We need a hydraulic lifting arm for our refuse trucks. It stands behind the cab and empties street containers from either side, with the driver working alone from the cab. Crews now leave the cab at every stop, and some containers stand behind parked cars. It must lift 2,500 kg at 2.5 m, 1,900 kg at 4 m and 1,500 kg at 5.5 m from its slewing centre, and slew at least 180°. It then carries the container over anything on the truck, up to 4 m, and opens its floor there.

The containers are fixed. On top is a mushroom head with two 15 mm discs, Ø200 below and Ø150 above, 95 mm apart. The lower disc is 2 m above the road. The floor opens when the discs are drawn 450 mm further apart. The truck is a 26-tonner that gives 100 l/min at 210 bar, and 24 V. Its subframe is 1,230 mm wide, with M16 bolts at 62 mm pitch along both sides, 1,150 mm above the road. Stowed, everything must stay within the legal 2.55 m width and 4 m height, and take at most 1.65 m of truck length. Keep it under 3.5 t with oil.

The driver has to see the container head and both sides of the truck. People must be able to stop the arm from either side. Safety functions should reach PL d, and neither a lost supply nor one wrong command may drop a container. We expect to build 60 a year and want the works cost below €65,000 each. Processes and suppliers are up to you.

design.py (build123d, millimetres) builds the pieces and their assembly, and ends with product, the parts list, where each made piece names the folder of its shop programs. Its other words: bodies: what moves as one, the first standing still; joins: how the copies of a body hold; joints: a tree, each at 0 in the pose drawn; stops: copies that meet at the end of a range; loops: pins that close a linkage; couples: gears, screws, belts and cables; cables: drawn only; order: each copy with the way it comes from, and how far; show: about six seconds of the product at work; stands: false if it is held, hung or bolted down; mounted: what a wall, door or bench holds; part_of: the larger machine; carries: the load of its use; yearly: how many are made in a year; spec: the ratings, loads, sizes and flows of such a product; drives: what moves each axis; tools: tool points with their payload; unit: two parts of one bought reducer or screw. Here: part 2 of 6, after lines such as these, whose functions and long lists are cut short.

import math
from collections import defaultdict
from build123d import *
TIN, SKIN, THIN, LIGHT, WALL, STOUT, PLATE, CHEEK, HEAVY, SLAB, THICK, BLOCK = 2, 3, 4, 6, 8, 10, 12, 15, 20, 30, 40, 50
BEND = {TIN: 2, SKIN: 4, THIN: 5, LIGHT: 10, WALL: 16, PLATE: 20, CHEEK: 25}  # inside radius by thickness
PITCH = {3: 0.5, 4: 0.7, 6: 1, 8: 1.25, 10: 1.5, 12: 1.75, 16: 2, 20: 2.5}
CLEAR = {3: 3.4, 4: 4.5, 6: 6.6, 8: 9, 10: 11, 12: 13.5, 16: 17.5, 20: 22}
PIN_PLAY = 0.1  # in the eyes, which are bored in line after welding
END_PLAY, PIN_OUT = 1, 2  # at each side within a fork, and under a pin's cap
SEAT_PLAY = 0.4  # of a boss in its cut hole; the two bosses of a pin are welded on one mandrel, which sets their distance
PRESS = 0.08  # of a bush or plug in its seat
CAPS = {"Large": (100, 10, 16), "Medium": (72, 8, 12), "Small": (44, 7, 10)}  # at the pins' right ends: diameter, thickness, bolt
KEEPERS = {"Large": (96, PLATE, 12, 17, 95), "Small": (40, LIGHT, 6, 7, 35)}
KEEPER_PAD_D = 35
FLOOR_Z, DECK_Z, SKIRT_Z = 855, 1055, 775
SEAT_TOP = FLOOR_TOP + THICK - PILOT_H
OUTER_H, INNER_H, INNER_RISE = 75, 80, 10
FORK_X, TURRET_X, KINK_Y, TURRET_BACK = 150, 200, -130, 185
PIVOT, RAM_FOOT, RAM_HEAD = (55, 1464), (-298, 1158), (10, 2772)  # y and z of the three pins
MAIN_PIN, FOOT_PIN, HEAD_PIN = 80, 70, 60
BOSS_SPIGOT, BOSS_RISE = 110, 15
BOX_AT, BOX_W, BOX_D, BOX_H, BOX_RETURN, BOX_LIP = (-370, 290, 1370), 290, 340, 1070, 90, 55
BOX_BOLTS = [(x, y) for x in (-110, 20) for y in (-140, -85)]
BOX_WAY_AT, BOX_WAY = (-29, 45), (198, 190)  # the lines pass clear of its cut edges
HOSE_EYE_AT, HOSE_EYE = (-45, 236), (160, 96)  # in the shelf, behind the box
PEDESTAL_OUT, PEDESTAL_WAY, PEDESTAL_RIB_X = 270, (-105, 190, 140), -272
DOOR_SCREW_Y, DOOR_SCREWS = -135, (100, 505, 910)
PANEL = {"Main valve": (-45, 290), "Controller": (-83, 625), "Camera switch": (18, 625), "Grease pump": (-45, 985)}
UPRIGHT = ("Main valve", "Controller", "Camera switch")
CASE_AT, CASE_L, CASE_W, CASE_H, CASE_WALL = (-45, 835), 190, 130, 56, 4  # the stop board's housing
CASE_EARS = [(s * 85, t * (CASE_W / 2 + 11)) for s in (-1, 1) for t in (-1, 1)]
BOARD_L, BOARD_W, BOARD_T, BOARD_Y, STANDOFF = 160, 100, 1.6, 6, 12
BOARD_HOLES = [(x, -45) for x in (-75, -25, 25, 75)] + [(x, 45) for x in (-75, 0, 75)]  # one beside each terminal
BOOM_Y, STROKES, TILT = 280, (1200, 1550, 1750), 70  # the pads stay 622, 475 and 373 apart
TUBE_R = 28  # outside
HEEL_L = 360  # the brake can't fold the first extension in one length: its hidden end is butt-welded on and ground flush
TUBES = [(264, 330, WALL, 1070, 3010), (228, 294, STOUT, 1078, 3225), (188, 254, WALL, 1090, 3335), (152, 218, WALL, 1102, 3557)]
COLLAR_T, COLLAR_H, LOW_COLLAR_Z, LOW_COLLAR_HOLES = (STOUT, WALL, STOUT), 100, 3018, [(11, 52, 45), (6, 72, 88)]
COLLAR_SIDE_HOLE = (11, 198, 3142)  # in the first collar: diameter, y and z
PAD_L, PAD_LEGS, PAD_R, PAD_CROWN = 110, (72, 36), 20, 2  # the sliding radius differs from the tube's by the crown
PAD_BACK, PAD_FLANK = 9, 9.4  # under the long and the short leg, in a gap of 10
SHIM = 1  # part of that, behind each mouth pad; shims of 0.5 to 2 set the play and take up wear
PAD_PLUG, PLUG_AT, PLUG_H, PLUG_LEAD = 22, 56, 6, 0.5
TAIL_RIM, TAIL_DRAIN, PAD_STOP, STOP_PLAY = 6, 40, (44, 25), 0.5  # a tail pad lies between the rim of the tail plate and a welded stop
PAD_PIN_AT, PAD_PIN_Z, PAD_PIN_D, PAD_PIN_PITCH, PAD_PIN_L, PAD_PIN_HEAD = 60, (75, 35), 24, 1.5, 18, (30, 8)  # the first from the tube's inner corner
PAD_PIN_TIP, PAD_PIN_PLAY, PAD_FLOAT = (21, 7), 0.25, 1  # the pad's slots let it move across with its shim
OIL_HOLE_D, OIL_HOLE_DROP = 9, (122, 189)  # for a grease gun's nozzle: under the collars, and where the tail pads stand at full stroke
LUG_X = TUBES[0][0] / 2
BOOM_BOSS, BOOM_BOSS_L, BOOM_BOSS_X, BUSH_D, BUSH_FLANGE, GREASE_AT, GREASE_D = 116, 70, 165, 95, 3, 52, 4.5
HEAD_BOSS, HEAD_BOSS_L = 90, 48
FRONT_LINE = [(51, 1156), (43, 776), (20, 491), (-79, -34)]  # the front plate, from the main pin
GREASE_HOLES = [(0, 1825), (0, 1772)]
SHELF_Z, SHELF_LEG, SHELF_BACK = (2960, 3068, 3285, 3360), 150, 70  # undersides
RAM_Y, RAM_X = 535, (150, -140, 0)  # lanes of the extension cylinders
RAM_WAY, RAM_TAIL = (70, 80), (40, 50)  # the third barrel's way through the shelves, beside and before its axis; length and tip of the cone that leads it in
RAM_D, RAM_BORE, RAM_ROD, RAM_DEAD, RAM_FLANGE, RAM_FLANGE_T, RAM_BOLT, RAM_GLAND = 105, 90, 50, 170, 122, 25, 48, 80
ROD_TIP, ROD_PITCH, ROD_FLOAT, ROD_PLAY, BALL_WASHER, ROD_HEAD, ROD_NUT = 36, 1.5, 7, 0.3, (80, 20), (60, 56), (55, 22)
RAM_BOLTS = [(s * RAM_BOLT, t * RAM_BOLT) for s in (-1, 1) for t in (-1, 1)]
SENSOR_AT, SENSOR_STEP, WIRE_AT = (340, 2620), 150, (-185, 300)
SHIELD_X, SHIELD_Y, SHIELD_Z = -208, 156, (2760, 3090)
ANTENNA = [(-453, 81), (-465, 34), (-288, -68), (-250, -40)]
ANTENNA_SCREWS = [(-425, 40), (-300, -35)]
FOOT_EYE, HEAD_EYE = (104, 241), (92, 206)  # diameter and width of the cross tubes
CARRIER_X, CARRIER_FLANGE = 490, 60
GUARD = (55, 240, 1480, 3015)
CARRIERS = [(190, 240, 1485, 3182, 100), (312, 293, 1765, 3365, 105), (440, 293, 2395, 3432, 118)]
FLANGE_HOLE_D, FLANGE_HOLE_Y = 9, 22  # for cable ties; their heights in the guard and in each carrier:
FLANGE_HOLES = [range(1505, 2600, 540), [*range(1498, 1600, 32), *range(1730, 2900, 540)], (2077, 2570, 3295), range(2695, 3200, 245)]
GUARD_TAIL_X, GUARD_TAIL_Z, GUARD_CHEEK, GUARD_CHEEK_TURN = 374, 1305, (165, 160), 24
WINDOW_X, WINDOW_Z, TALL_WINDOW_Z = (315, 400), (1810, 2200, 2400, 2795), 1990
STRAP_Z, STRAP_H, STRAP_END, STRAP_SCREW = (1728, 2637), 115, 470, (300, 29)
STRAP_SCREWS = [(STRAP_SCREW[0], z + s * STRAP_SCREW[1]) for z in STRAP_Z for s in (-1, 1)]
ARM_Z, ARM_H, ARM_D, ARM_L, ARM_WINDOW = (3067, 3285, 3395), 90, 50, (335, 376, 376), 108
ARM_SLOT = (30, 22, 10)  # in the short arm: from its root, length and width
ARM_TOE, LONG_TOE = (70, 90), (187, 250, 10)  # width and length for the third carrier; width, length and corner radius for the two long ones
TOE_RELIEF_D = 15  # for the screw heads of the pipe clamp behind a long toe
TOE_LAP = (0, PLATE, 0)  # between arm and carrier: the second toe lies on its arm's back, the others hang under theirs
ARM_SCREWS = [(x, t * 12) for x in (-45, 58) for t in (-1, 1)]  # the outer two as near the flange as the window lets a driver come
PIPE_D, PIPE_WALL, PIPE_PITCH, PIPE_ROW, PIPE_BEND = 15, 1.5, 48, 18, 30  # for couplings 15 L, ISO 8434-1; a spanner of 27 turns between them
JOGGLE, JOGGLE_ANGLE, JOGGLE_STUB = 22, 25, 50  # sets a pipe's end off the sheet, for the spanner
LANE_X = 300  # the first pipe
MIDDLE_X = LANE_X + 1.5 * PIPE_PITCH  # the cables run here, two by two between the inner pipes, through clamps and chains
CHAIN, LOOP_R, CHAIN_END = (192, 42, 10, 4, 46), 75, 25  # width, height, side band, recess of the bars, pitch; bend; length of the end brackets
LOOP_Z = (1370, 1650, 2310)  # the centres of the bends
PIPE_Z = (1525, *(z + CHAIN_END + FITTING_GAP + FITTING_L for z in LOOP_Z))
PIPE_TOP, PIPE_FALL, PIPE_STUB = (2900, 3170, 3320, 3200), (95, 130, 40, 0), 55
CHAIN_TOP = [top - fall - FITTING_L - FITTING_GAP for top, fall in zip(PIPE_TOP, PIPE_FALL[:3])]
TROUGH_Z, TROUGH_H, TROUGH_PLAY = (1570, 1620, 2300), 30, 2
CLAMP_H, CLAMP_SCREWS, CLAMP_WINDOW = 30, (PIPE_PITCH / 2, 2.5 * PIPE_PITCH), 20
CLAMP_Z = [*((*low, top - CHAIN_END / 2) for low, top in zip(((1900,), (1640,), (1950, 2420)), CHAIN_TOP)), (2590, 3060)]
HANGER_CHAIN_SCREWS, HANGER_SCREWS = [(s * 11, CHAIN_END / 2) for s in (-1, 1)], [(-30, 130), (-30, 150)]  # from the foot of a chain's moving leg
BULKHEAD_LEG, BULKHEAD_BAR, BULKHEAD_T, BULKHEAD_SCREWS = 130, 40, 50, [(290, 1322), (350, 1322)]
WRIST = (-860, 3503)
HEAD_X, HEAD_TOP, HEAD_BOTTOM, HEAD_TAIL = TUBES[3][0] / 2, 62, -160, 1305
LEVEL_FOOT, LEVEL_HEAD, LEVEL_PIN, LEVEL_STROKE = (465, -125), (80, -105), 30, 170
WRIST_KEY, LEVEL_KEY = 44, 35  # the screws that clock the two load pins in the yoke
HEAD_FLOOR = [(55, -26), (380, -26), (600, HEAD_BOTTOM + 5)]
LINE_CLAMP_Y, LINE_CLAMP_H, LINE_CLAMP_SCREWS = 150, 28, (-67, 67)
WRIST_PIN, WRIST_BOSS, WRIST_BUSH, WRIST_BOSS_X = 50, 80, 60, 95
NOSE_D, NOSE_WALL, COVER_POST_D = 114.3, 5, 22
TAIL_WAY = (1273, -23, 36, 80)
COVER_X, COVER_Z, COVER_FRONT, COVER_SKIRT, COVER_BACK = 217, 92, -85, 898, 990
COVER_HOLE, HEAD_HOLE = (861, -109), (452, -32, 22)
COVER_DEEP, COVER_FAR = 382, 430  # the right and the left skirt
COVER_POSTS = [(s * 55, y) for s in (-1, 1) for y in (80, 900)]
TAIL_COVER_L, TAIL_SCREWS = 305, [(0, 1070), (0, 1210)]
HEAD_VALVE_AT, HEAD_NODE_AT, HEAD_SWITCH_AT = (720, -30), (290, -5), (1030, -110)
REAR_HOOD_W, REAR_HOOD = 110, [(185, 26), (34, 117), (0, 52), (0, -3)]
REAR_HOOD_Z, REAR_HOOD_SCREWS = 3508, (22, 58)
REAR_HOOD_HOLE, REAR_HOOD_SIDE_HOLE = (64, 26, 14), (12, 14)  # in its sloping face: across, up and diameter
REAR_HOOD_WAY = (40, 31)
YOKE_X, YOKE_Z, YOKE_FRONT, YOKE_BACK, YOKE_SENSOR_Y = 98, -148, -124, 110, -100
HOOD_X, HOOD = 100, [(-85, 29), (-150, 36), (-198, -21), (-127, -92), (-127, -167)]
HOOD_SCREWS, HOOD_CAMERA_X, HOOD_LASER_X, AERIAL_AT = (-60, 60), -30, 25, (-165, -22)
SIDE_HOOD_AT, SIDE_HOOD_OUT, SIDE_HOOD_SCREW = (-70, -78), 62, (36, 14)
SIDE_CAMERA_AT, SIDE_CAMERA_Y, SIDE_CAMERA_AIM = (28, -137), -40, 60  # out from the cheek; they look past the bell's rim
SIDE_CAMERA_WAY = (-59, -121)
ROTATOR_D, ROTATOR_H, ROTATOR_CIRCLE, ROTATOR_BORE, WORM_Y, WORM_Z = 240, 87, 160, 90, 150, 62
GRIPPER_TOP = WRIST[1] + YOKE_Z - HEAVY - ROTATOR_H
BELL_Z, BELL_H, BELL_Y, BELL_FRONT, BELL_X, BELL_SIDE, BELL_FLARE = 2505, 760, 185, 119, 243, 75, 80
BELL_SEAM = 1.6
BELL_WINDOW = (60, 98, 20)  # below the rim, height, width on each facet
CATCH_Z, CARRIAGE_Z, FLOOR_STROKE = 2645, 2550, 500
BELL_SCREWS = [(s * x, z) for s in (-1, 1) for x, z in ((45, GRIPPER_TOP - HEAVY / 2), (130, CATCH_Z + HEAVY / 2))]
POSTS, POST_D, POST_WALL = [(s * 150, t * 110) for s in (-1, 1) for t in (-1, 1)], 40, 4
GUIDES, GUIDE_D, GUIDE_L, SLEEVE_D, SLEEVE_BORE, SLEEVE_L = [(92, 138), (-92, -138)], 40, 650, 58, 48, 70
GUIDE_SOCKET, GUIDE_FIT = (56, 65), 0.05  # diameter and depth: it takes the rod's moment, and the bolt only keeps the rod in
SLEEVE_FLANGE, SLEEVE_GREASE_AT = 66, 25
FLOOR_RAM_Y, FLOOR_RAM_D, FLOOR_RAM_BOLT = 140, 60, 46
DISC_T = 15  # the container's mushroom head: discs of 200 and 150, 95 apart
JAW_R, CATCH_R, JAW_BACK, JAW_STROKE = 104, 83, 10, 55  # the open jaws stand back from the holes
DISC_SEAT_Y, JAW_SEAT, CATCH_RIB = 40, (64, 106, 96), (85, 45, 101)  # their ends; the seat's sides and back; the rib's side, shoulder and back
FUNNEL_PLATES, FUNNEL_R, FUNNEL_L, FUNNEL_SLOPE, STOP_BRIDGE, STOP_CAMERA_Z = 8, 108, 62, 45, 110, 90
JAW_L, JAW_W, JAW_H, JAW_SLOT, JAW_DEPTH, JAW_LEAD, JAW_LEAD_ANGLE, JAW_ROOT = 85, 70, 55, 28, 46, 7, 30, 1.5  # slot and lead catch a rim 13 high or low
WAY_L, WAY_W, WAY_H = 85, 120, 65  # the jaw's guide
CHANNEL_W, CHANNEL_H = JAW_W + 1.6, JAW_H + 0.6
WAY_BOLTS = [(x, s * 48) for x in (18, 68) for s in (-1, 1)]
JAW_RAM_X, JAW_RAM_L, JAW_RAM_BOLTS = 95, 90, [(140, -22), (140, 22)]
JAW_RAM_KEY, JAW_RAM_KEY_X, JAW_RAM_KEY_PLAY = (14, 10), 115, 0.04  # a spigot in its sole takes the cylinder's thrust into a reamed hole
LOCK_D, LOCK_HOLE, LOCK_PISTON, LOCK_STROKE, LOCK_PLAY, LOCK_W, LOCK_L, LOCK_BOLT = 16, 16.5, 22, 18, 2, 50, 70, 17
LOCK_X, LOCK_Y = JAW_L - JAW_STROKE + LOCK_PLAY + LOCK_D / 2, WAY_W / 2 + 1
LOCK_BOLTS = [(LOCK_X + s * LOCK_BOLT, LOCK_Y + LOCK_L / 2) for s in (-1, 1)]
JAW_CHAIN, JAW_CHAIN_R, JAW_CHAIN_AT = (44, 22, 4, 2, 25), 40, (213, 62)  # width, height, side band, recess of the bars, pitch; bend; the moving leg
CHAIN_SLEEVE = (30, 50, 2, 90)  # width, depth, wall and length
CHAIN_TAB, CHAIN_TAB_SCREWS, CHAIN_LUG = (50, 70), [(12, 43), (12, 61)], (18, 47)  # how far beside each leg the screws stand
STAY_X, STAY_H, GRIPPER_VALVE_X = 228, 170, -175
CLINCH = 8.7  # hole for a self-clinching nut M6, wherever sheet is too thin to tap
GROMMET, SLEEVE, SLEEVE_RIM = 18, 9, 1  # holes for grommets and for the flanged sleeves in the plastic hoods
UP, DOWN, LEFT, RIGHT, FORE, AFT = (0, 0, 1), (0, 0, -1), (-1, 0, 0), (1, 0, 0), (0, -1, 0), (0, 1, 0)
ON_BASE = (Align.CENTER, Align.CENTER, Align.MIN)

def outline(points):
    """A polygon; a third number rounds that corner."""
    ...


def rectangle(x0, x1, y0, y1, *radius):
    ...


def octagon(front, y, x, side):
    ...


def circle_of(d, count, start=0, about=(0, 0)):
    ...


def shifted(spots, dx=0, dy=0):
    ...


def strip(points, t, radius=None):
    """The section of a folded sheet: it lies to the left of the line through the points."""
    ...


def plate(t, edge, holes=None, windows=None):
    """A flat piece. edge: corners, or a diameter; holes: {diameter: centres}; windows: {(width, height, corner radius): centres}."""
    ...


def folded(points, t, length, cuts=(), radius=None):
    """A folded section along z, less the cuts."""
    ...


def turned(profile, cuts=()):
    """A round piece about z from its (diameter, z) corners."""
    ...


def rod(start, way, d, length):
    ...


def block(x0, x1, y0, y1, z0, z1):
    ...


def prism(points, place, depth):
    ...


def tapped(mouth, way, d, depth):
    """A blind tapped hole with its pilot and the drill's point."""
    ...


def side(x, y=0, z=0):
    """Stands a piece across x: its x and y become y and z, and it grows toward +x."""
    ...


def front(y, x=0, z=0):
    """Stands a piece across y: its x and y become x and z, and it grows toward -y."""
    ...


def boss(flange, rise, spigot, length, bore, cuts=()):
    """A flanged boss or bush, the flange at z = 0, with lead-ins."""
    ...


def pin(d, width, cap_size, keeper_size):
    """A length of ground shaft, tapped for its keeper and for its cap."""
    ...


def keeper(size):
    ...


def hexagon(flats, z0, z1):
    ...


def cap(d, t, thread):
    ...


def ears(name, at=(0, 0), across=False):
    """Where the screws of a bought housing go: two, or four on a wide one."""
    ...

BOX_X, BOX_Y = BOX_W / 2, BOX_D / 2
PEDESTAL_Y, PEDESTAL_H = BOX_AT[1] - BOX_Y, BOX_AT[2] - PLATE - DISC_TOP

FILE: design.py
def make_fork_boss():
    return boss(135, BOSS_RISE, BOSS_SPIGOT, FORK_X + BOSS_RISE - FOOT_EYE[1] / 2 - END_PLAY, FOOT_PIN + PIN_PLAY)


def make_pedestal():
    return plate(PLATE, [(0, 0), (0, PEDESTAL_H), (-PEDESTAL_OUT, PEDESTAL_H), (-PEDESTAL_OUT, 200), (-130, 0)], {PEDESTAL_WAY[2]: [PEDESTAL_WAY[:2]]})


def make_pedestal_rib():
    return plate(PLATE, [(0, 0), (0, -130), (20, -130), (100, -15), (100, 0)])


def make_box_shelf():
    (x, y), (w, d) = HOSE_EYE_AT, HOSE_EYE
    left, right, eye, back = -BOX_X, -TURRET_X - BOX_AT[0], x + w / 2 + 20, y + d / 2 + 16
    return plate(PLATE, [(left, -BOX_Y), (right, -BOX_Y), (right, BOX_Y), (eye, BOX_Y), (eye, back, 30), (left, back, 30)], {10: BOX_BOLTS},
                 {(*BOX_WAY, 20): [BOX_WAY_AT], (*HOSE_EYE, 14): [HOSE_EYE_AT]})


def make_box_floor():
    x, y, r = BOX_X - SKIN, BOX_Y - SKIN, BEND[SKIN] + 1
    return plate(LIGHT, rectangle(-x, x, -y, y, r), {CLEAR[10]: BOX_BOLTS}, {(*BOX_WAY, 20): [BOX_WAY_AT]})


def make_box_right():
    return folded([(BOX_X - BOX_RETURN, -BOX_Y), (BOX_X, -BOX_Y), (BOX_X, BOX_Y)], SKIN, BOX_H - SKIN,
                  [rod((BOX_X, 25 - BOX_Y, BOX_H - 50), LEFT, 18, SKIN), *(rod((BOX_X - 20, -BOX_Y, z), AFT, CLEAR[6], SKIN) for z in (690, 920))])


def make_box_left():
    return folded([(BOX_X - SKIN, BOX_Y), (-BOX_X, BOX_Y), (-BOX_X, -BOX_Y)], SKIN, BOX_H - SKIN,
                  [rod((-BOX_X, DOOR_SCREW_Y, z), RIGHT, CLINCH, SKIN) for z in DOOR_SCREWS])


def make_box_roof():
    y = -BOX_Y - SKIN - BEND[SKIN]
    return folded([(BOX_Y, 0), (y, 0), (y, -BOX_LIP)], SKIN, BOX_W)


def make_box_door():
    x, y = -BOX_X - SKIN, -BOX_Y - 22
    return folded([(x, DOOR_SCREW_Y + 20), (x, y), (BOX_X - BOX_RETURN - 20, y), (BOX_X - BOX_RETURN + 8, -BOX_Y - SKIN)], SKIN, BOX_H - BOX_LIP - 2,
                  [rod((x, DOOR_SCREW_Y, z), RIGHT, CLEAR[6], SKIN) for z in DOOR_SCREWS])


def make_box_panel():
    spots = lambda *names: [p for name in names for p in ears(name, PANEL[name], name in UPRIGHT)]
    return plate(WALL, rectangle(SKIN - BOX_X, BOX_X - SKIN, 60, BOX_H - 20),
                 {8: spots("Main valve", "Grease pump"), 6: spots("Controller", "Camera switch") + shifted(CASE_EARS, *CASE_AT)})


def make_stop_board():
    return plate(BOARD_T, rectangle(-BOARD_L / 2, BOARD_L / 2, -BOARD_W / 2, BOARD_W / 2), {3.2: BOARD_HOLES})


# ================================================================ boom
def pad_pin_x(k):
    return TUBES[k][0] / 2 - TUBES[k][2] - PAD_PIN_AT


def half_tube(w, d):
    return [(-w / 2, 0), (-w / 2, -d / 2), (w / 2, -d / 2), (w / 2, 0)]


def shell(k, start=0, length=None):
    """Half of tube k, or a length of it."""
    w, d, t, z0, z1 = TUBES[k]
    holes = [(w / 2 - PLUG_AT, z0 + PAD_L / 2, PAD_PLUG)] if k else []
    if k < 3:
        holes += [(pad_pin_x(k), z1 - drop, PAD_PIN_D) for drop in PAD_PIN_Z]
        heights = [TUBES[k + 1][3] + PAD_L / 2 + STROKES[k], *(z1 - drop for drop in OIL_HOLE_DROP if k != 1)]  # the low collar covers the first extension there
        holes += [(pad_pin_x(k), z, OIL_HOLE_D) for z in heights]
    cuts = [rod((s * x, -d / 2, z - z0 - start), AFT, size, t) for x, z, size in holes for s in (-1, 1)]
    return folded(half_tube(w, d), t, length or z1 - z0 - start, cuts, TUBE_R - t)


def collar(k, holes=None, cuts=()):
    w, d, t = *TUBES[k][:2], COLLAR_T[k]
    holes = holes or [(PAD_PIN_D, pad_pin_x(k), COLLAR_H - drop) for drop in PAD_PIN_Z]
    return folded(half_tube(w + 2 * t, d + 2 * t), t, COLLAR_H, [*(rod((s * x, -d / 2, z), FORE, size, t) for size, x, z in holes for s in (-1, 1)), *cuts], TUBE_R)


def tail_plate(k):
    """It keeps the tube square under its tail pads, and they stand on its rim."""
    x, y = (size / 2 + TAIL_RIM for size in TUBES[k][:2])
    return plate(WALL, rectangle(-x, x, -y, y, TUBE_R - 2), {TAIL_DRAIN: [(0, 0)]})


def make_boom_shell():
    return shell(0)


def make_first_shell():
    return shell(1, HEEL_L)


def make_first_heel():
    return shell(1, 0, HEEL_L)


def make_second_shell():
    return shell(2)


def make_third_shell():
    return shell(3)


def make_boom_collar():
    return collar(0)


def make_first_collar():
    d, y, z = COLLAR_SIDE_HOLE
    return collar(1, cuts=[rod((s * TUBES[1][0] / 2, y - BOOM_Y, z - TUBES[1][4] + COLLAR_H), (s, 0, 0), d, COLLAR_T[1]) for s in (-1, 1)])


def make_second_collar():
    return collar(2)


def make_low_collar():
    return collar(1, LOW_COLLAR_HOLES)


def make_first_tail():
    return tail_plate(1)


def make_second_tail():
    return tail_plate(2)


def make_third_tail():
    return tail_plate(3)


def make_pad_stop():
    return plate(LIGHT, rectangle(-PAD_STOP[0] / 2, PAD_STOP[0] / 2, -PAD_STOP[1] / 2, PAD_STOP[1] / 2))


def pad_pin(greased):
    (flats, head), (tip, reach) = PAD_PIN_HEAD, PAD_PIN_TIP
    end, relief = -PAD_PIN_L - reach, 2 * PAD_PIN_PITCH
    with BuildPart() as dowel:
        add(hexagon(flats, 0, head))
        add(turned([(0, end), (tip - 2, end), (tip, end + 1), (tip, -PAD_PIN_L), (PAD_PIN_D, 1.5 - PAD_PIN_L), (PAD_PIN_D, -relief), (tip, -relief), (tip, 0), (0, 0)]))
        if greased:
            add([rod((0, 0, head), DOWN, 6, 9), rod((0, 0, head), DOWN, 6 - PITCH[6], head - end)], mode=Mode.SUBTRACT)
    return dowel.part


def make_pad_pin():
    return pad_pin(True)


def make_rear_pad_pin():  # the rear pads carry little, and are greased through the holes under the collars
    return pad_pin(False)


def pad_angle(back, flank, inner, outer):
    """An angle along y, from its inner corner: the long leg lies along x, the short one stands along z."""
    long, short = PAD_LEGS
    return prism([(0, 0, inner), (0, short), (-flank, short), (-flank, -back, outer), (long, -back), (long, 0)], front(PAD_L / 2), PAD_L)


MOUTH_PAD = (PAD_BACK - SHIM, PAD_FLANK - SHIM, TUBE_R + PAD_CROWN, PAD_R - SHIM)
PAD_PINS = [(PAD_PIN_AT, PAD_L / 2 - drop) for drop in PAD_PIN_Z]


def make_mouth_pad():  # it fits either way up
    width = PAD_PIN_TIP[0] + PAD_PIN_PLAY
    with BuildPart() as pad:
        add(pad_angle(*MOUTH_PAD))
        with BuildSketch():
            with Locations(*shifted(PAD_PINS, -PAD_FLANK)):
                SlotCenterToCenter(2 * PAD_FLOAT, width)
        extrude(amount=-PAD_BACK, mode=Mode.SUBTRACT)
    return pad.part


def make_pad_shim():  # from the tube's inner corner
    long, short = PAD_LEGS
    with BuildPart() as shim:
        extrude(strip([(0, short + PAD_BACK), (0, 0), (long + PAD_FLANK, 0)], SHIM, PAD_R - SHIM).moved(front(PAD_L / 2)), amount=PAD_L, dir=FORE)
        add([rod((x, y, 0), UP, PAD_PIN_TIP[0] + 2 * PAD_PIN_PLAY, SHIM) for x, y in PAD_PINS], mode=Mode.SUBTRACT)
    return shim.part


def tail_pad_sizes(k):
    """Of the tail pads that run in tube k."""
    return PAD_BACK, PAD_FLANK, TUBE_R, TUBE_R - TUBES[k][2] - PAD_CROWN


def tail_pad(k):
    with BuildPart() as pad:
        add(pad_angle(*tail_pad_sizes(k)))
        with Locations((PLUG_AT, 0, 0)):
            Cylinder((PAD_PLUG + PRESS) / 2, PLUG_H, align=ON_BASE)
        chamfer(pad.edges().filter_by_position(Axis.Z, PLUG_H, PLUG_H).filter_by(GeomType.CIRCLE), PLUG_LEAD)
    return pad.part


def make_tail_pad():
    return tail_pad(0)


def make_second_tail_pad():  # for the tighter corners of the first extension's thicker wall
    return tail_pad(1)


def make_boom_lug():
    y, z = RAM_HEAD[0] - PIVOT[0], RAM_HEAD[1] - PIVOT[1]
    waist = [(33, 860, 600), (FRONT_LINE[2][0] - 8, FRONT_LINE[2][1], 600)]
    return plate(HEAVY, [(195, -60), (195, z - 70), (y + 20, z + 88, 60), (y - 86, z + 50, 60), *waist, (-104, -86, 80), (100, -86)],
                 {BOOM_BOSS + SEAT_PLAY: [(0, 0)], HEAD_BOSS + SEAT_PLAY: [(y, z)], 12: [(y + KEEPERS["Large"][4], z)]})


def grease_hole_at(z):
    """The point of the front plate's face at that height, from the main pin."""
    (y0, z0), (y1, z1) = FRONT_LINE[2:]
    return y0 + (y1 - y0) * (z - PIVOT[1] - z0) / (z1 - z0), z - PIVOT[1]


def make_boom_front():
    (y0, z0), (y1, z1) = FRONT_LINE[2:]
    return folded(FRONT_LINE, WALL, 2 * LUG_X, [rod((*grease_hole_at(z), LUG_X + x), (z0 - z1, y1 - y0, 0), GROMMET, WALL) for x, z in GREASE_HOLES])


def make_boom_boss():
    return boss(140, BOOM_BOSS_X - LUG_X - HEAVY, BOOM_BOSS, BOOM_BOSS_L, BUSH_D, [rod((0, 0, GREASE_AT), RIGHT, 6, BOOM_BOSS)])


def make_main_bush():
    return boss(110, BUSH_FLANGE, BUSH_D + PRESS, BOOM_BOSS_L + 2, MAIN_PIN + 0.2, [rod((0, 0, GREASE_AT + BUSH_FLANGE), RIGHT, GREASE_D, BUSH_D)])


def make_lug_boss():
    return boss(110, HEAD_BOSS_L - HEAVY, HEAD_BOSS, HEAD_BOSS_L, HEAD_PIN + PIN_PLAY)


def make_main_pin():  # too long for the lathe: the lead-ins are in the bosses
    return pin(MAIN_PIN, 2 * (TURRET_X + BOSS_RISE), "Large", "Large")


def make_foot_pin():
    return pin(FOOT_PIN, 2 * (FORK_X + BOSS_RISE), "Large", "Large")


def make_head_pin():
    return pin(HEAD_PIN, 2 * (LUG_X + HEAVY), "Medium", "Large")


def make_large_cap():
    return cap(*CAPS["Large"])


def make_medium_cap():
    return cap(*CAPS["Medium"])


def make_wrist_cap():
    return make_medium_cap()


def make_small_cap():
    return cap(*CAPS["Small"])


def make_large_keeper():
    return keeper("Large")


def make_small_keeper():
    return keeper("Small")


def make_keeper_pad():
    return plate(BOSS_RISE, KEEPER_PAD_D, {12: [(0, 0)]})


def shelf(k, edge):
    """A slab behind tube k, from the cylinders' line, with the seat of its own cylinder and the hole for the rod of the one before."""
    holes = {ROD_TIP + 2 * ROD_FLOAT: [(RAM_X[k - 1], 0)]} if k else {}
    if k < 3:
        holes |= {RAM_GLAND + 3: [(RAM_X[k], 0)], 16: shifted(RAM_BOLTS, RAM_X[k])}
    return plate(BLOCK, edge, holes)


def collar_corner(k):
    return TUBES[k][0] / 2 + COLLAR_T[k], BOOM_Y + TUBES[k][1] / 2 + COLLAR_T[k] - RAM_Y


def shelf_leg(k, out, length=SHELF_LEG):
    """The outline round the collar's corner and along its side, where the shelf's moment goes into the wall edgewise."""
    x, y = collar_corner(k)
    return [(x, y, TUBE_R + COLLAR_T[k]), (x, y - length), (x + 20, y - length), (out, y - 30, 40)]


def flipped(points):
    return [(-x, *rest) for x, *rest in points[::-1]]


def make_boom_shelf():
    y, out, gap = collar_corner(0)[1], RAM_X[0] + 75, RAM_WAY[0]
    return shelf(0, [(gap, y), *shelf_leg(0, out), (out, SHELF_BACK, 15), (gap, SHELF_BACK, 10)])


def make_first_shelf():
    out, (gap, floor) = RAM_X[0] + 75, RAM_WAY
    half = [*shelf_leg(1, out), (out, SHELF_BACK, 15), (gap, SHELF_BACK, 10), (gap, -floor, 50)]
    return shelf(1, half + flipped(half))


def make_second_shelf():
    out = 55 - RAM_X[1]
    to_arm = RAM_Y + collar_corner(2)[1] - arm_back(1) - 2
    return shelf(2, [*shelf_leg(2, collar_corner(2)[0] + 40, to_arm), (72, SHELF_BACK, 15), (RAM_X[1], SHELF_BACK, 30), (-out, 30, 30), *flipped(shelf_leg(2, out))])


def make_head_shelf():
    y = BOOM_Y + TUBES[3][1] / 2 - RAM_Y
    return shelf(3, [(-HEAD_X, y), (HEAD_X, y), (HEAD_X, -30), (50, 55, 25), (-50, 55, 25), (-HEAD_X, -30)])


def make_sensor_pad():
    return plate(PLATE, rectangle(-65, 65, -190, 90), {6: ears("Wire encoder", (0, 0), True) + ears("Inclinometer", (0, -SENSOR_STEP))})


def make_sensor_shield():
    (low, high), step, x = SHIELD_Z, TUBES[0][4] - COLLAR_H, -collar_corner(0)[0]
    return plate(LIGHT, [(SHIELD_X, low, 10), (SHIELD_X + 38, low), (-LUG_X, low + 55), (-LUG_X, step), (x, step), (x, high), (SHIELD_X, high, 10)])


def make_antenna_cheek():
    return plate(THIN, [(0, -12), (0, 100), *ANTENNA, (-225, -12)], {CLEAR[6]: ANTENNA_SCREWS})


# ================================================================ guard, carriers and pipes
def channel(left, length, edge, ties, holes, windows=()):
    """A web with one flange, from its outer corner. edge, ties: the flange's outline and holes (y, z, d); holes: (x, z, d) and windows (x, z, w, h) in the web."""
    with BuildPart() as piece:
        extrude(strip([(left - CARRIER_X, 0), (0, 0), (0, max(p[0] for p in edge))], THIN), amount=length, dir=UP)
        add(prism([(0, 0), *edge, (0, length)], side(left - CARRIER_X), CARRIER_X - left), mode=Mode.INTERSECT)
        with BuildSketch(Plane.XZ):
            for x, z, d in holes:
                with Locations((x - CARRIER_X, z)):
                    Circle(d / 2)
            for x, z, w, h in windows:
                with Locations((x - CARRIER_X, z)):
                    RectangleRounded(w, h, 4)
        extrude(amount=-THIN, mode=Mode.SUBTRACT)
        add([rod((0, y, z), LEFT, d, THIN) for y, z, d in ties], mode=Mode.SUBTRACT)
    return piece.part


def arm_end(k):
    """The x at which arm k (0 to 2) leaves its section, and at which it ends."""
    root = HEAD_X + PLATE if k == 2 else collar_corner(k + 1)[0]
    return root, root + ARM_L[k]


def arm_back(k):
    return CARRIERS[k][0] - TOE_LAP[k]


def carrier_screws(k):
    return shifted(ARM_SCREWS, arm_end(k)[1] - ARM_WINDOW, ARM_Z[k])


def carrier(k):
    face, left, z0, z1, bulge = CARRIERS[k]
    length = z1 - z0
    holes = [(x, z - z0, CLINCH) for x, z in carrier_screws(k)] + [(LANE_X + x, z - z0, CLEAR[6]) for x in CLAMP_SCREWS for z in CLAMP_Z[k + 1]]
    ties = [(FLANGE_HOLE_Y, z - z0, FLANGE_HOLE_D) for z in FLANGE_HOLES[k + 1]] + [(moving_leg(k) + y - face, LOOP_Z[k] + z - z0, 6) for y, z in HANGER_SCREWS]
    edge = [(bulge, 0), (bulge, 78), (CARRIER_FLANGE, 125), (CARRIER_FLANGE, length - 120), (22, length)]
    return channel(left, length, edge, ties, holes)


def make_first_carrier():
    return carrier(0)


def make_second_carrier():
    return carrier(1)


def make_third_carrier():
    return carrier(2)


def make_guard():
    _, left, z0, z1 = GUARD
    z = lambda height: height - GUARD_TAIL_Z
    holes = [(x, z(h), CLINCH) for x, h in STRAP_SCREWS] + [(356, z(2975), 18), (356, z(2945), 9)]
    holes += [(x, z(h), CLEAR[6]) for x, h in (*BULKHEAD_SCREWS, *((LANE_X + x, h) for x in CLAMP_SCREWS for h in CLAMP_Z[0]))]
    ties = [(FLANGE_HOLE_Y, z(h), FLANGE_HOLE_D) for h in FLANGE_HOLES[0]]
    windows = [(x, z(h), 48, 42) for x in WINDOW_X for h in WINDOW_Z] + [(x, z(TALL_WINDOW_Z), 60, 72) for x in WINDOW_X]
    windows += [(WINDOW_X[0] - 5, z(1420), 42, 42), (290, z(2955), 10, 85), (410, z(2955), 10, 85)]
    with BuildPart() as guard:
        add(channel(left, z(z1), [(CARRIER_FLANGE, 0), (CARRIER_FLANGE, z(z1) - 135), (22, z(z1))], ties, holes, windows))
        add(block(GUARD_TAIL_X - CARRIER_X, 0, 0, CARRIER_FLANGE, 0, z(z0)), mode=Mode.SUBTRACT)
    return guard.part


def make_guard_cheek():
    return plate(THIN, rectangle(0, GUARD_CHEEK[0], 0, GUARD_CHEEK[1]))


def make_guard_strap():
    return plate(WALL, rectangle(0, STRAP_END - LUG_X - HEAVY, -STRAP_H / 2, STRAP_H / 2),
                 windows={(52, 7, 3): [(STRAP_SCREW[0] - LUG_X - HEAVY, s * STRAP_SCREW[1]) for s in (-1, 1)]})


def arm(length, slots=()):
    windows = [rectangle(-25, 25, length - ARM_WINDOW - 68, length - ARM_WINDOW + 68, 18), *(rectangle(-w / 2, w / 2, z - run / 2, z + run / 2, 4) for z, run, w in slots)]
    return folded([(ARM_D, ARM_H / 2), (0, ARM_H / 2), (0, -ARM_H / 2), (ARM_D, -ARM_H / 2)], THIN, length, [prism(window, side(0), THIN) for window in windows])


def make_short_arm():
    return arm(ARM_L[0], [ARM_SLOT])


def make_long_arm():
    return arm(ARM_L[1])


def arm_plate(length):
    """It closes the arm to a box from root to end, against the carrier's torque."""
    return plate(WALL, rectangle(ARM_WINDOW - length, ARM_WINDOW, THIN - ARM_H / 2, ARM_H / 2 - THIN), {CLEAR[6]: ARM_SCREWS})


def make_arm_plate():
    return arm_plate(ARM_L[0])


def make_long_arm_plate():
    return arm_plate(ARM_L[1])


def make_arm_toe():
    return plate(WALL, rectangle(-ARM_TOE[0] / 2, ARM_TOE[0] / 2, -ARM_TOE[1], 0))


def toe_top(k):
    return ARM_Z[k] + (ARM_H / 2 if TOE_LAP[k] else -ARM_H / 2)


def long_toe(k, holes):
    """From the upper corner at the arm's end."""
    width, length, corner = LONG_TOE
    heads = [(LANE_X + x - arm_end(k)[1], CLAMP_Z[k + 1][-1] - toe_top(k)) for x in CLAMP_SCREWS]
    return plate(PLATE, [(0, 0), (-width, 0), (-width, -length, corner), (0, -length, corner)], {TOE_RELIEF_D: heads, **holes})


def make_first_toe():
    return long_toe(0, {})


def make_second_toe():
    return long_toe(1, {CLEAR[8]: shifted(ARM_SCREWS, -ARM_WINDOW, -ARM_H / 2)})


FACES = [face for face, *_ in (GUARD, *CARRIERS)]


def lane(k, j, rear=0):
    """Pipe j of the guard (0) or of a carrier: on its way up, or behind that, on its way down."""
    return LANE_X + j * PIPE_PITCH, FACES[k] + PIPE_ROW + rear * 2 * PIPE_BEND


def moving_leg(k):
    """The y at which chain k rises behind the next carrier."""
    return lane(k, 0, 1)[1] + 2 * LOOP_R


def pipe_corners(k):
    """Back from its lane and up from its foot: a crank of 45 degrees from the chain before, or a joggle from the bulkhead; the head's pipe ends in a joggle too."""
    rise, run = PIPE_TOP[k] - PIPE_Z[k], JOGGLE / math.tan(math.radians(JOGGLE_ANGLE))
    back = moving_leg(k - 1) - lane(k, 0)[1] if k else JOGGLE
    stub, slant = (PIPE_STUB, back) if k else (JOGGLE_STUB, run)
    top = [(0, rise)] if PIPE_FALL[k] else [(0, rise - JOGGLE_STUB - run), (JOGGLE, rise - JOGGLE_STUB), (JOGGLE, rise)]
    return [(back, 0), (back, stub), (0, stub + slant), *top]


def pipe(k):
    """Precision tube: in from the chain, up, over and down to the next chain."""
    corners = pipe_corners(k)
    rise = corners[-1][1]
    with BuildPart() as tube:
        with BuildLine(Plane.XZ):
            FilletPolyline(*corners, radius=PIPE_BEND)
            if PIPE_FALL[k]:
                ThreePointArc((0, rise), (PIPE_BEND, rise + PIPE_BEND), (2 * PIPE_BEND, rise))
                Line((2 * PIPE_BEND, rise), (2 * PIPE_BEND, rise - PIPE_FALL[k]))
        with BuildSketch():
            with Locations(corners[0]):
                Circle(PIPE_D / 2)
                Circle(PIPE_D / 2 - PIPE_WALL, mode=Mode.SUBTRACT)
        sweep()
    return tube.part


def make_guard_pipe():
    return pipe(0)


def make_long_pipe():
    return pipe(1)


def make_short_pipe():
    return pipe(2)


def make_head_pipe():
    return pipe(3)


CHAIN_SCREW_X = [LANE_X + x - MIDDLE_X for x in CLAMP_SCREWS]


def trough(k):
    """From the middle of its underside."""
    x, bottom = CHAIN[0] / 2 + TROUGH_PLAY + TIN, TROUGH_Z[k]
    holes = [rod((across, 0, z - bottom), AFT, CLEAR[6], TIN) for across in CHAIN_SCREW_X for z in CLAMP_Z[k] if z > bottom]
    return folded([(-x, TROUGH_H), (-x, 0), (x, 0), (x, TROUGH_H)], TIN, CHAIN_TOP[k] - bottom, holes)


def make_guard_trough():
    return trough(0)


def make_first_trough():
    return trough(1)


def make_second_trough():
    return trough(2)


def make_chain_hanger():  # from the carrier's flange to the chain's moving end
    half, (y, low), (_, high) = CHAIN[1] / 2, *HANGER_SCREWS
    edge = [(-half, 0), (half, 0), (half, 2 * CHAIN_END), (y + 15, high + 12), (y - 15, high + 12), (y - 15, low - 14), (-half, 2 * CHAIN_END)]
    return plate(LIGHT, [(*corner, 5) for corner in edge], {CLEAR[6]: HANGER_CHAIN_SCREWS + HANGER_SCREWS})


# ================================================================ head and wrist
HEAD_ROOT = BOOM_Y - TUBES[3][1] / 2 - WRIST[0]  # from the wrist pin to the third extension's face
END_PLATE_Z = SHELF_Z[3] + BLOCK
POST_H = COVER_Z - SKIN - HEAD_TOP

def make_head_side():
    edge = [(-HEAD_TOP, HEAD_TOP, 58), (-HEAD_TOP, -HEAD_TOP, 58), (400, -70, 15), (425, HEAD_BOTTOM, 35), (HEAD_TAIL, HEAD_BOTTOM), (HEAD_TAIL, HEAD_TOP)]
    return plate(PLATE, edge, {WRIST_BOSS + SEAT_PLAY: [(0, 0)], LEVEL_PIN + PIN_PLAY: [LEVEL_FOOT], HEAD_HOLE[2]: [HEAD_HOLE[:2]], 8: ears("Head valve", HEAD_VALVE_AT),
                               6: [*ears("Field node", HEAD_NODE_AT), *ears("Camera switch", HEAD_SWITCH_AT), (LEVEL_FOOT[0] + KEEPERS["Small"][4], LEVEL_FOOT[1])]},
                 {(*TAIL_WAY[2:], 12): [TAIL_WAY[:2]]})


def make_head_top():
    return plate(WALL, rectangle(-HEAD_X, HEAD_X, 25, HEAD_TAIL), {8: TAIL_SCREWS})


def make_head_bottom():
    holes = [rod((LINE_CLAMP_Y, HEAD_FLOOR[0][1], HEAD_X + x), AFT, 6, WALL) for x in LINE_CLAMP_SCREWS]
    return folded([*HEAD_FLOOR, (HEAD_ROOT, HEAD_FLOOR[-1][1])], WALL, 2 * HEAD_X, holes)


def make_head_end():
    return plate(WALL, rectangle(-HEAD_X, HEAD_X, 0, TUBES[3][4] - END_PLATE_Z), {6: [(x, REAR_HOOD_Z + 15 - END_PLATE_Z) for x in REAR_HOOD_SCREWS],
                                                                                  GROMMET: shifted([REAR_HOOD_WAY], 0, REAR_HOOD_Z - END_PLATE_Z)})


def make_nose_tube():
    return plate(2 * HEAD_X, NOSE_D, {NOSE_D - 2 * NOSE_WALL: [(0, 0)]})


def make_wrist_boss():
    return boss(100, WRIST_BOSS_X - HEAD_X - PLATE, WRIST_BOSS, 37, WRIST_BUSH)


def make_wrist_bush():
    return boss(74, YOKE_X - END_PLAY - WRIST_BOSS_X, WRIST_BUSH + PRESS, 38, WRIST_PIN + 0.2)


def make_wire_tab():
    return plate(WALL, rectangle(WIRE_AT[0] - 15, -HEAD_X - PLATE, -20, 20))


def make_cover_post():
    return plate(POST_H, COVER_POST_D, {8: [(0, 0)]})


def make_head_cover():
    inset, bent = COVER_X - 12, -12  # where the roof stops beside a flange, and where the flanges' straight part starts
    skirt = lambda deep: [(COVER_SKIRT, 1), (COVER_SKIRT, 4 - deep), (490, -deep, 6)]
    tab = [(-71, 1), (-71, -47, 10), (25, -47, 10), (37, bent), (37, 1)]
    roof = [(-COVER_X, COVER_FRONT), (-160, COVER_FRONT), (-112, 20, 20), (112, 20, 20), (160, COVER_FRONT), (inset, COVER_FRONT), (inset, tab[0][0]), (COVER_X, tab[0][0]),
            (COVER_X, tab[-1][0]), (inset, tab[-1][0]), (inset, 280), (COVER_X, 280), (COVER_X, COVER_SKIRT), (95, COVER_SKIRT), (95, COVER_BACK), (-inset, COVER_BACK),
            (-inset, COVER_SKIRT), (-COVER_X, COVER_SKIRT)]
    with BuildPart() as cover:
        section = strip([(COVER_X, -COVER_DEEP), (COVER_X, 0), (-COVER_X, 0), (-COVER_X, -COVER_FAR)], SKIN)
        extrude(section.moved(front(COVER_BACK)), amount=COVER_BACK - COVER_FRONT, dir=FORE)
        add(prism(roof, Pos(0, 0, -COVER_FAR), COVER_FAR), mode=Mode.INTERSECT)
        flanges = [prism([*skirt(COVER_DEEP), (280, bent), (280, 1)], side(0), COVER_X), prism(tab, side(0), COVER_X),
                   prism([*skirt(COVER_FAR), (350, -125), (-28, -103), (COVER_FRONT, -65), (COVER_FRONT, 1)], side(-COVER_X), COVER_X)]
        add(block(-COVER_X, COVER_X, COVER_FRONT, COVER_BACK, -COVER_FAR, bent).cut(*flanges), mode=Mode.SUBTRACT)
        with BuildSketch():
            with Locations(*COVER_POSTS):
                Circle(CLEAR[8] / 2)
            with Locations(*[(100, 90 + 75 * k) for k in range(11)]):
                SlotOverall(50, 5, rotation=90)
        extrude(amount=-SKIN, mode=Mode.SUBTRACT)
        add(rod((COVER_X, *COVER_HOLE), LEFT, CLEAR[6], SKIN), mode=Mode.SUBTRACT)
    return cover.part


def make_tail_cover():
    x = HEAD_X + PLATE + BEND[SKIN] + SKIN
    return folded([(x, -45), (x, SKIN), (-x, SKIN), (-x, -45)], SKIN, TAIL_COVER_L, [rod((0, 0, HEAD_TAIL - 5 - y), AFT, CLEAR[8], SKIN) for _, y in TAIL_SCREWS])


def along(a, b, distance):
    """The point that far from a toward b, the way there, and the left of it."""
    way = (Vector(*b) - Vector(*a)).normalized()
    return Vector(*a) + way * distance, way, Vector(-way.Y, way.X)


def make_rear_hood():
    across, up, d = REAR_HOOD_HOLE
    spot, _, outward = along(REAR_HOOD[2], REAR_HOOD[1], up)
    return folded(REAR_HOOD, SKIN, REAR_HOOD_W - 2 * SKIN,
                  [rod((0, REAR_HOOD_WAY[1], REAR_HOOD_WAY[0] - SKIN), RIGHT, GROMMET, SKIN), rod(spot + (0, 0, across - SKIN), -outward, d, SKIN),
                   *(rod((0, 15, x - SKIN), RIGHT, CLEAR[6], SKIN) for x in REAR_HOOD_SCREWS)])


def make_camera_pad():  # welded under a hood's roof
    return plate(WALL, rectangle(-14, 14, -14, 14, 3), {6: [(0, 0)]})


def make_rear_hood_side():
    return plate(SKIN, [(*p, 6) for p in REAR_HOOD[:3]] + [REAR_HOOD[3], (112, -54, 6), (160, -13)], {CLEAR[6]: [REAR_HOOD_SIDE_HOLE]})


def make_level_foot_pin():
    return pin(LEVEL_PIN, 2 * (HEAD_X + PLATE), "Small", "Small")


def make_yoke_cheek():
    edge = [(-88, YOKE_Z), (YOKE_BACK, YOKE_Z), (YOKE_BACK + 6, -85, 30), (62, -62, 20), (42, 48, 42), (-45, 48, 42), (-76, -10, 40)]
    screws = [(0, -WRIST_KEY), (LEVEL_HEAD[0] - LEVEL_KEY, LEVEL_HEAD[1]), (SIDE_HOOD_AT[0] + SIDE_HOOD_SCREW[0], SIDE_HOOD_AT[1] + SIDE_HOOD_SCREW[1])]
    return plate(CHEEK, edge, {WRIST_PIN + PIN_PLAY: [(0, 0)], LEVEL_PIN + PIN_PLAY: [LEVEL_HEAD], 6: screws, 11: [SIDE_CAMERA_WAY]})


def make_camera_lug():
    x, z = SIDE_CAMERA_AT
    return plate(WALL, [(0, z - 11), (x + 12, z - 11, 6), (x + 12, z + 12, 6), (0, z + 24)], {6: [SIDE_CAMERA_AT]})


def make_yoke_plate():
    with BuildPart() as yoke:
        add(plate(HEAVY, rectangle(-YOKE_X - CHEEK, YOKE_X + CHEEK, YOKE_FRONT, YOKE_BACK, 8),
                  {ROTATOR_BORE: [(0, 0)], CLEAR[12]: circle_of(ROTATOR_CIRCLE, 6), 6: ears("Inclinometer", (0, YOKE_SENSOR_Y))}))
        add([tapped((x, YOKE_FRONT, HEAVY / 2), AFT, 6, 12) for x in HOOD_SCREWS], mode=Mode.SUBTRACT)
    return yoke.part


def make_wrist_hood():
    z = lambda x: Vector(0, 0, x + HOOD_X - SKIN)
    window, _, behind = along(*HOOD[2:4], 30)
    cuts = [rod(window + z(x), behind, d, SKIN) for x, d in ((HOOD_CAMERA_X, 32), (HOOD_LASER_X, 22))]
    cuts += [rod(Vector(HOOD[-1][0], YOKE_Z - HEAVY / 2) + z(x), RIGHT, CLEAR[6], SKIN) for x in HOOD_SCREWS]
    return folded(HOOD, SKIN, 2 * (HOOD_X - SKIN), cuts)


def make_wrist_hood_side():
    return plate(SKIN, [HOOD[0], *[(*p, 6) for p in HOOD[1:4]], (HOOD[-1][0], YOKE_Z + 1), (-98, YOKE_Z + 1)], {CLINCH: [AERIAL_AT]})


def make_side_hood():
    with BuildPart() as hood:
        add(prism([(0, 0), (0, -60), (SIDE_HOOD_OUT, -60), (SIDE_HOOD_OUT, 0, 24)], front(60), 120))
        offset(amount=-SKIN, openings=[hood.faces().sort_by(Axis.Z)[0], hood.faces().sort_by(Axis.X)[0]], kind=Kind.INTERSECTION)
        add(block(0, THIN, -50, 50, -SKIN, 24))
        add([rod((0, s * SIDE_HOOD_SCREW[0], SIDE_HOOD_SCREW[1]), RIGHT, SLEEVE, THIN) for s in (-1, 1)], mode=Mode.SUBTRACT)
    return hood.part


# ================================================================ gripper
FRAME_Y, FRAME_TOP = BELL_Y - SKIN, GRIPPER_TOP - HEAVY
FLOOR_RAM_BOLTS = [(s * FLOOR_RAM_BOLT, t * FLOOR_RAM_Y) for t in (-1, 1) for s in (-1, 1)]


def both_jaws(spots, radius):
    return [(s * (x + radius + JAW_BACK), s * y) for s in (1, -1) for x, y in spots]


def jaw_holes(radius):
    return {10: both_jaws(WAY_BOLTS, radius), 8: both_jaws(JAW_RAM_BOLTS + LOCK_BOLTS * (radius == JAW_R), radius), JAW_RAM_KEY[0]: both_jaws([(JAW_RAM_KEY_X, 0)], radius)}


def edge_tapped(flat, z):
    with BuildPart() as piece:
        add(flat)
        add([tapped((x, s * FRAME_Y, HEAVY / 2), (0, -s, 0), 6, 12) for x, h in BELL_SCREWS if h == z + HEAVY / 2 for s in (-1, 1)], mode=Mode.SUBTRACT)
    return piece.part


def make_gripper_top():
    holes = {ROTATOR_BORE: [(0, 0)], CLEAR[12]: circle_of(ROTATOR_CIRCLE, 6), 12: FLOOR_RAM_BOLTS, 8: ears("Gripper valve", (GRIPPER_VALVE_X, 0), True)}
    return edge_tapped(plate(HEAVY, octagon(BELL_FRONT - 5, FRAME_Y, BELL_X - 5, BELL_SIDE - 3), holes), FRAME_TOP)


def make_rotator_stop():
    return plate(HEAVY, [(0, 0), (40, 0), (40, 12), (20, 36), (0, 36)])


def make_gripper_post():
    return plate(FRAME_TOP - CATCH_Z - HEAVY, POST_D, {POST_D - 2 * POST_WALL: [(0, 0)]})


def make_camera_stay():
    return plate(WALL, rectangle(-68, 68, -STAY_H, 0), {6: ears("Sensor box", (0, -STAY_H / 2), True)})


def make_catch_plate():
    r, (width, depth, *_) = FLOOR_RAM_D / 2 + 3, CHAIN_SLEEVE
    notch = [(r, FRAME_Y), (r, FLOOR_RAM_Y - r, r - 3), (-r, FLOOR_RAM_Y - r, r - 3), (-r, FRAME_Y)]
    half = [(278, -80), (278, 80), (175, FRAME_Y), *notch, (-175, FRAME_Y)]
    holes = {2 * CATCH_R: [(0, 0)], SLEEVE_D + SEAT_PLAY: GUIDES, **jaw_holes(CATCH_R)}
    windows = {(width + SEAT_PLAY, depth + SEAT_PLAY, 4): [tuple(s * v for v in JAW_CHAIN_AT) for s in (-1, 1)]}
    return edge_tapped(plate(HEAVY, half + [(-p[0], -p[1], *p[2:]) for p in half], holes, windows), CATCH_Z)


def disc_seat(edge, radius):
    with BuildPart() as seat:
        with BuildSketch():
            add(outline(edge))
            Circle(radius, mode=Mode.SUBTRACT)
        extrude(amount=THICK)
    return seat.part


def make_catch_rib():  # the upper disc's seat; it also carries the mushroom stop across the catch plate's narrow waist
    x, shoulder, y = CATCH_RIB
    half = [(x, DISC_SEAT_Y), (x, x), (shoulder, y)]
    return disc_seat(half + flipped(half), CATCH_R)


def make_jaw_seat():
    x0, x1, y = JAW_SEAT
    return disc_seat(rectangle(x0, x1, DISC_SEAT_Y, y), JAW_R)


def make_mushroom_stop():  # it lands on the upper disc, which brings both discs before the jaws' slots
    inside, outside, high = CATCH_R - 2, CATCH_RIB[2], (JAW_H + DISC_T) / 2
    half = [(inside - 5, high), (inside, THICK), (outside, THICK), (outside, high + 45, 12), (25, STOP_BRIDGE, 12)]
    return plate(HEAVY, half + flipped(half), {6: [(0, STOP_CAMERA_Z)]})


def make_chain_sleeve():
    width, depth, wall, length = CHAIN_SLEEVE
    return plate(length, rectangle(-width / 2, width / 2, -depth / 2, depth / 2, 2 * wall), windows={(width - 2 * wall, depth - 2 * wall, wall): [(0, 0)]})


def make_chain_tab():
    return plate(LIGHT, rectangle(0, CHAIN_TAB[0], 0, CHAIN_TAB[1]), {CLEAR[6]: CHAIN_TAB_SCREWS})


def make_guide_sleeve():
    return boss(SLEEVE_FLANGE, SLEEVE_L - HEAVY, SLEEVE_D, SLEEVE_L, SLEEVE_BORE, [rod((0, 0, SLEEVE_GREASE_AT), RIGHT, 6, SLEEVE_D)])


def make_guide_bush():
    return boss(SLEEVE_BORE + 10, BUSH_FLANGE, SLEEVE_BORE + PRESS, SLEEVE_L + 2, GUIDE_D + 0.3, [rod((0, 0, SLEEVE_GREASE_AT + BUSH_FLANGE), RIGHT, GREASE_D, SLEEVE_D)])


def make_guide_socket():
    (d, deep), bore = GUIDE_SOCKET, GUIDE_D + GUIDE_FIT
    return turned([(bore + 2, 0), (d, 0), (d, deep - 1), (d - 2, deep), (bore + 2, deep), (bore, deep - 1), (bore, 1)])


def make_guide_rod():
    with BuildPart() as guide:
        Cylinder(GUIDE_D / 2, GUIDE_L, align=ON_BASE)
        add(tapped((0, 0, 0), UP, 12, 24), mode=Mode.SUBTRACT)
    return guide.part


def make_carriage():
    return plate(HEAVY, octagon(175, FRAME_Y - 8, 299, 66), {2 * JAW_R: [(0, 0)], CLEAR[12]: GUIDES, 12: FLOOR_RAM_BOLTS, **jaw_holes(JAW_R)})


def make_funnel_plate():  # eight make a cone that ends at the carriage's hole
    slope, facet = math.radians(FUNNEL_SLOPE), math.tan(math.pi / FUNNEL_PLATES)
    throat = FUNNEL_R - LIGHT * math.sin(slope)
    near, far = (radius * facet - 0.2 for radius in (throat, throat + FUNNEL_L * math.cos(slope)))
    return plate(LIGHT, [(-near, 0), (near, 0), (far, FUNNEL_L), (-far, FUNNEL_L)])


def make_jaw():  # the slot takes the rim of the mushroom's disc
    with BuildPart() as jaw:
        Box(JAW_H, JAW_W, JAW_L, align=(Align.CENTER, Align.CENTER, Align.MAX))
        with BuildSketch(Plane.XZ):
            flank = [(JAW_SLOT / 2, -JAW_DEPTH, JAW_ROOT), (JAW_SLOT / 2, -JAW_LEAD / math.tan(math.radians(JAW_LEAD_ANGLE))), (JAW_SLOT / 2 + JAW_LEAD, 0)]
            add(outline(flank + flipped(flank)))
        extrude(amount=JAW_W, both=True, mode=Mode.SUBTRACT)
        add(tapped((0, 0, -JAW_L), UP, 10, 16), mode=Mode.SUBTRACT)
    return jaw.part


def make_jaw_guide():
    with BuildPart() as guide:
        add(block(0, WAY_L, -WAY_W / 2, WAY_W / 2, 0, WAY_H))
        Box(4 * WAY_L, CHANNEL_W, CHANNEL_H, align=ON_BASE, mode=Mode.SUBTRACT)
        add([rod((x, y, 0), UP, CLEAR[10], WAY_H) for x, y in WAY_BOLTS], mode=Mode.SUBTRACT)
    return guide.part


def make_lock_guide():  # a jaw guide with the hole for the lock's bolt
    with BuildPart() as guide:
        add(make_jaw_guide())
        add(rod((LOCK_X, 0, JAW_H / 2), AFT, LOCK_HOLE, WAY_W), mode=Mode.SUBTRACT)
    return guide.part


def make_bell_half():
    flare = math.atan2(BELL_FLARE, BELL_H)
    square = Plane(origin=(0, 0, BELL_H), x_dir=(math.cos(flare), 0, math.sin(flare)), z_dir=(-math.sin(flare), 0, math.cos(flare)))  # across the folds
    line = [(x * math.cos(flare), y) for x, y in ((-2 * BELL_FLARE, -BELL_Y), (BELL_FRONT, -BELL_Y), (BELL_X, -BELL_SIDE), (BELL_X, -BELL_SEAM / 2))]
    drop, height, width = BELL_WINDOW
    start, _, inward = along(line[2], line[1], width)
    window = [tuple(start + inward * 2)[:2], (line[2][0] + 2, line[2][1] - 1), (line[2][0] + 2, line[2][1] + width)]
    with BuildPart() as bell:
        extrude(strip(line, SKIN).moved(square.offset(50).location), amount=BELL_H + 150, dir=-square.z_dir)
        add(block(0, 2 * BELL_X, -BELL_Y, 0, 0, BELL_H), mode=Mode.INTERSECT)
        mirror(about=Plane.YZ)
        extrude(strip(window, 9, 1).moved(square.offset(-drop - BELL_X * math.sin(flare)).location), amount=height, dir=-square.z_dir, mode=Mode.SUBTRACT)
        add([rod((x, -BELL_Y, z - BELL_Z), AFT, CLEAR[6], SKIN) for x, z in BELL_SCREWS], mode=Mode.SUBTRACT)
    return bell.part


# ================================================================ bought units
TILT_LENGTH, LEVEL_LENGTH = math.dist(RAM_FOOT, RAM_HEAD), math.dist(LEVEL_FOOT, LEVEL_HEAD)
FLOOR_RAM_L = FRAME_TOP - CARRIAGE_Z - HEAVY
PINION_Z = SEAT_TOP + INNER_RISE + 2 - FLOOR_Z
SLIDE = 0.2  # play of pistons and rods


def barrel(d, bore, shaft, z0, z1, chamber):
    """A cylinder's tube along z, shut at z0, with its gland at z1."""
    return turned([(0, z0), (d - 4, z0), (d, z0 + 2), (d, z1 - 2), (d - 4, z1), (shaft + SLIDE, z1), (shaft + SLIDE, chamber[1]), (bore, chamber[1]), (bore, chamber[0]), (0, chamber[0])])


def plunger(bore, shaft, z0, piston, z1):
    return turned([(0, z0), (bore - SLIDE, z0), (bore - SLIDE, z0 + piston), (shaft, z0 + piston), (shaft, z1), (0, z1)])
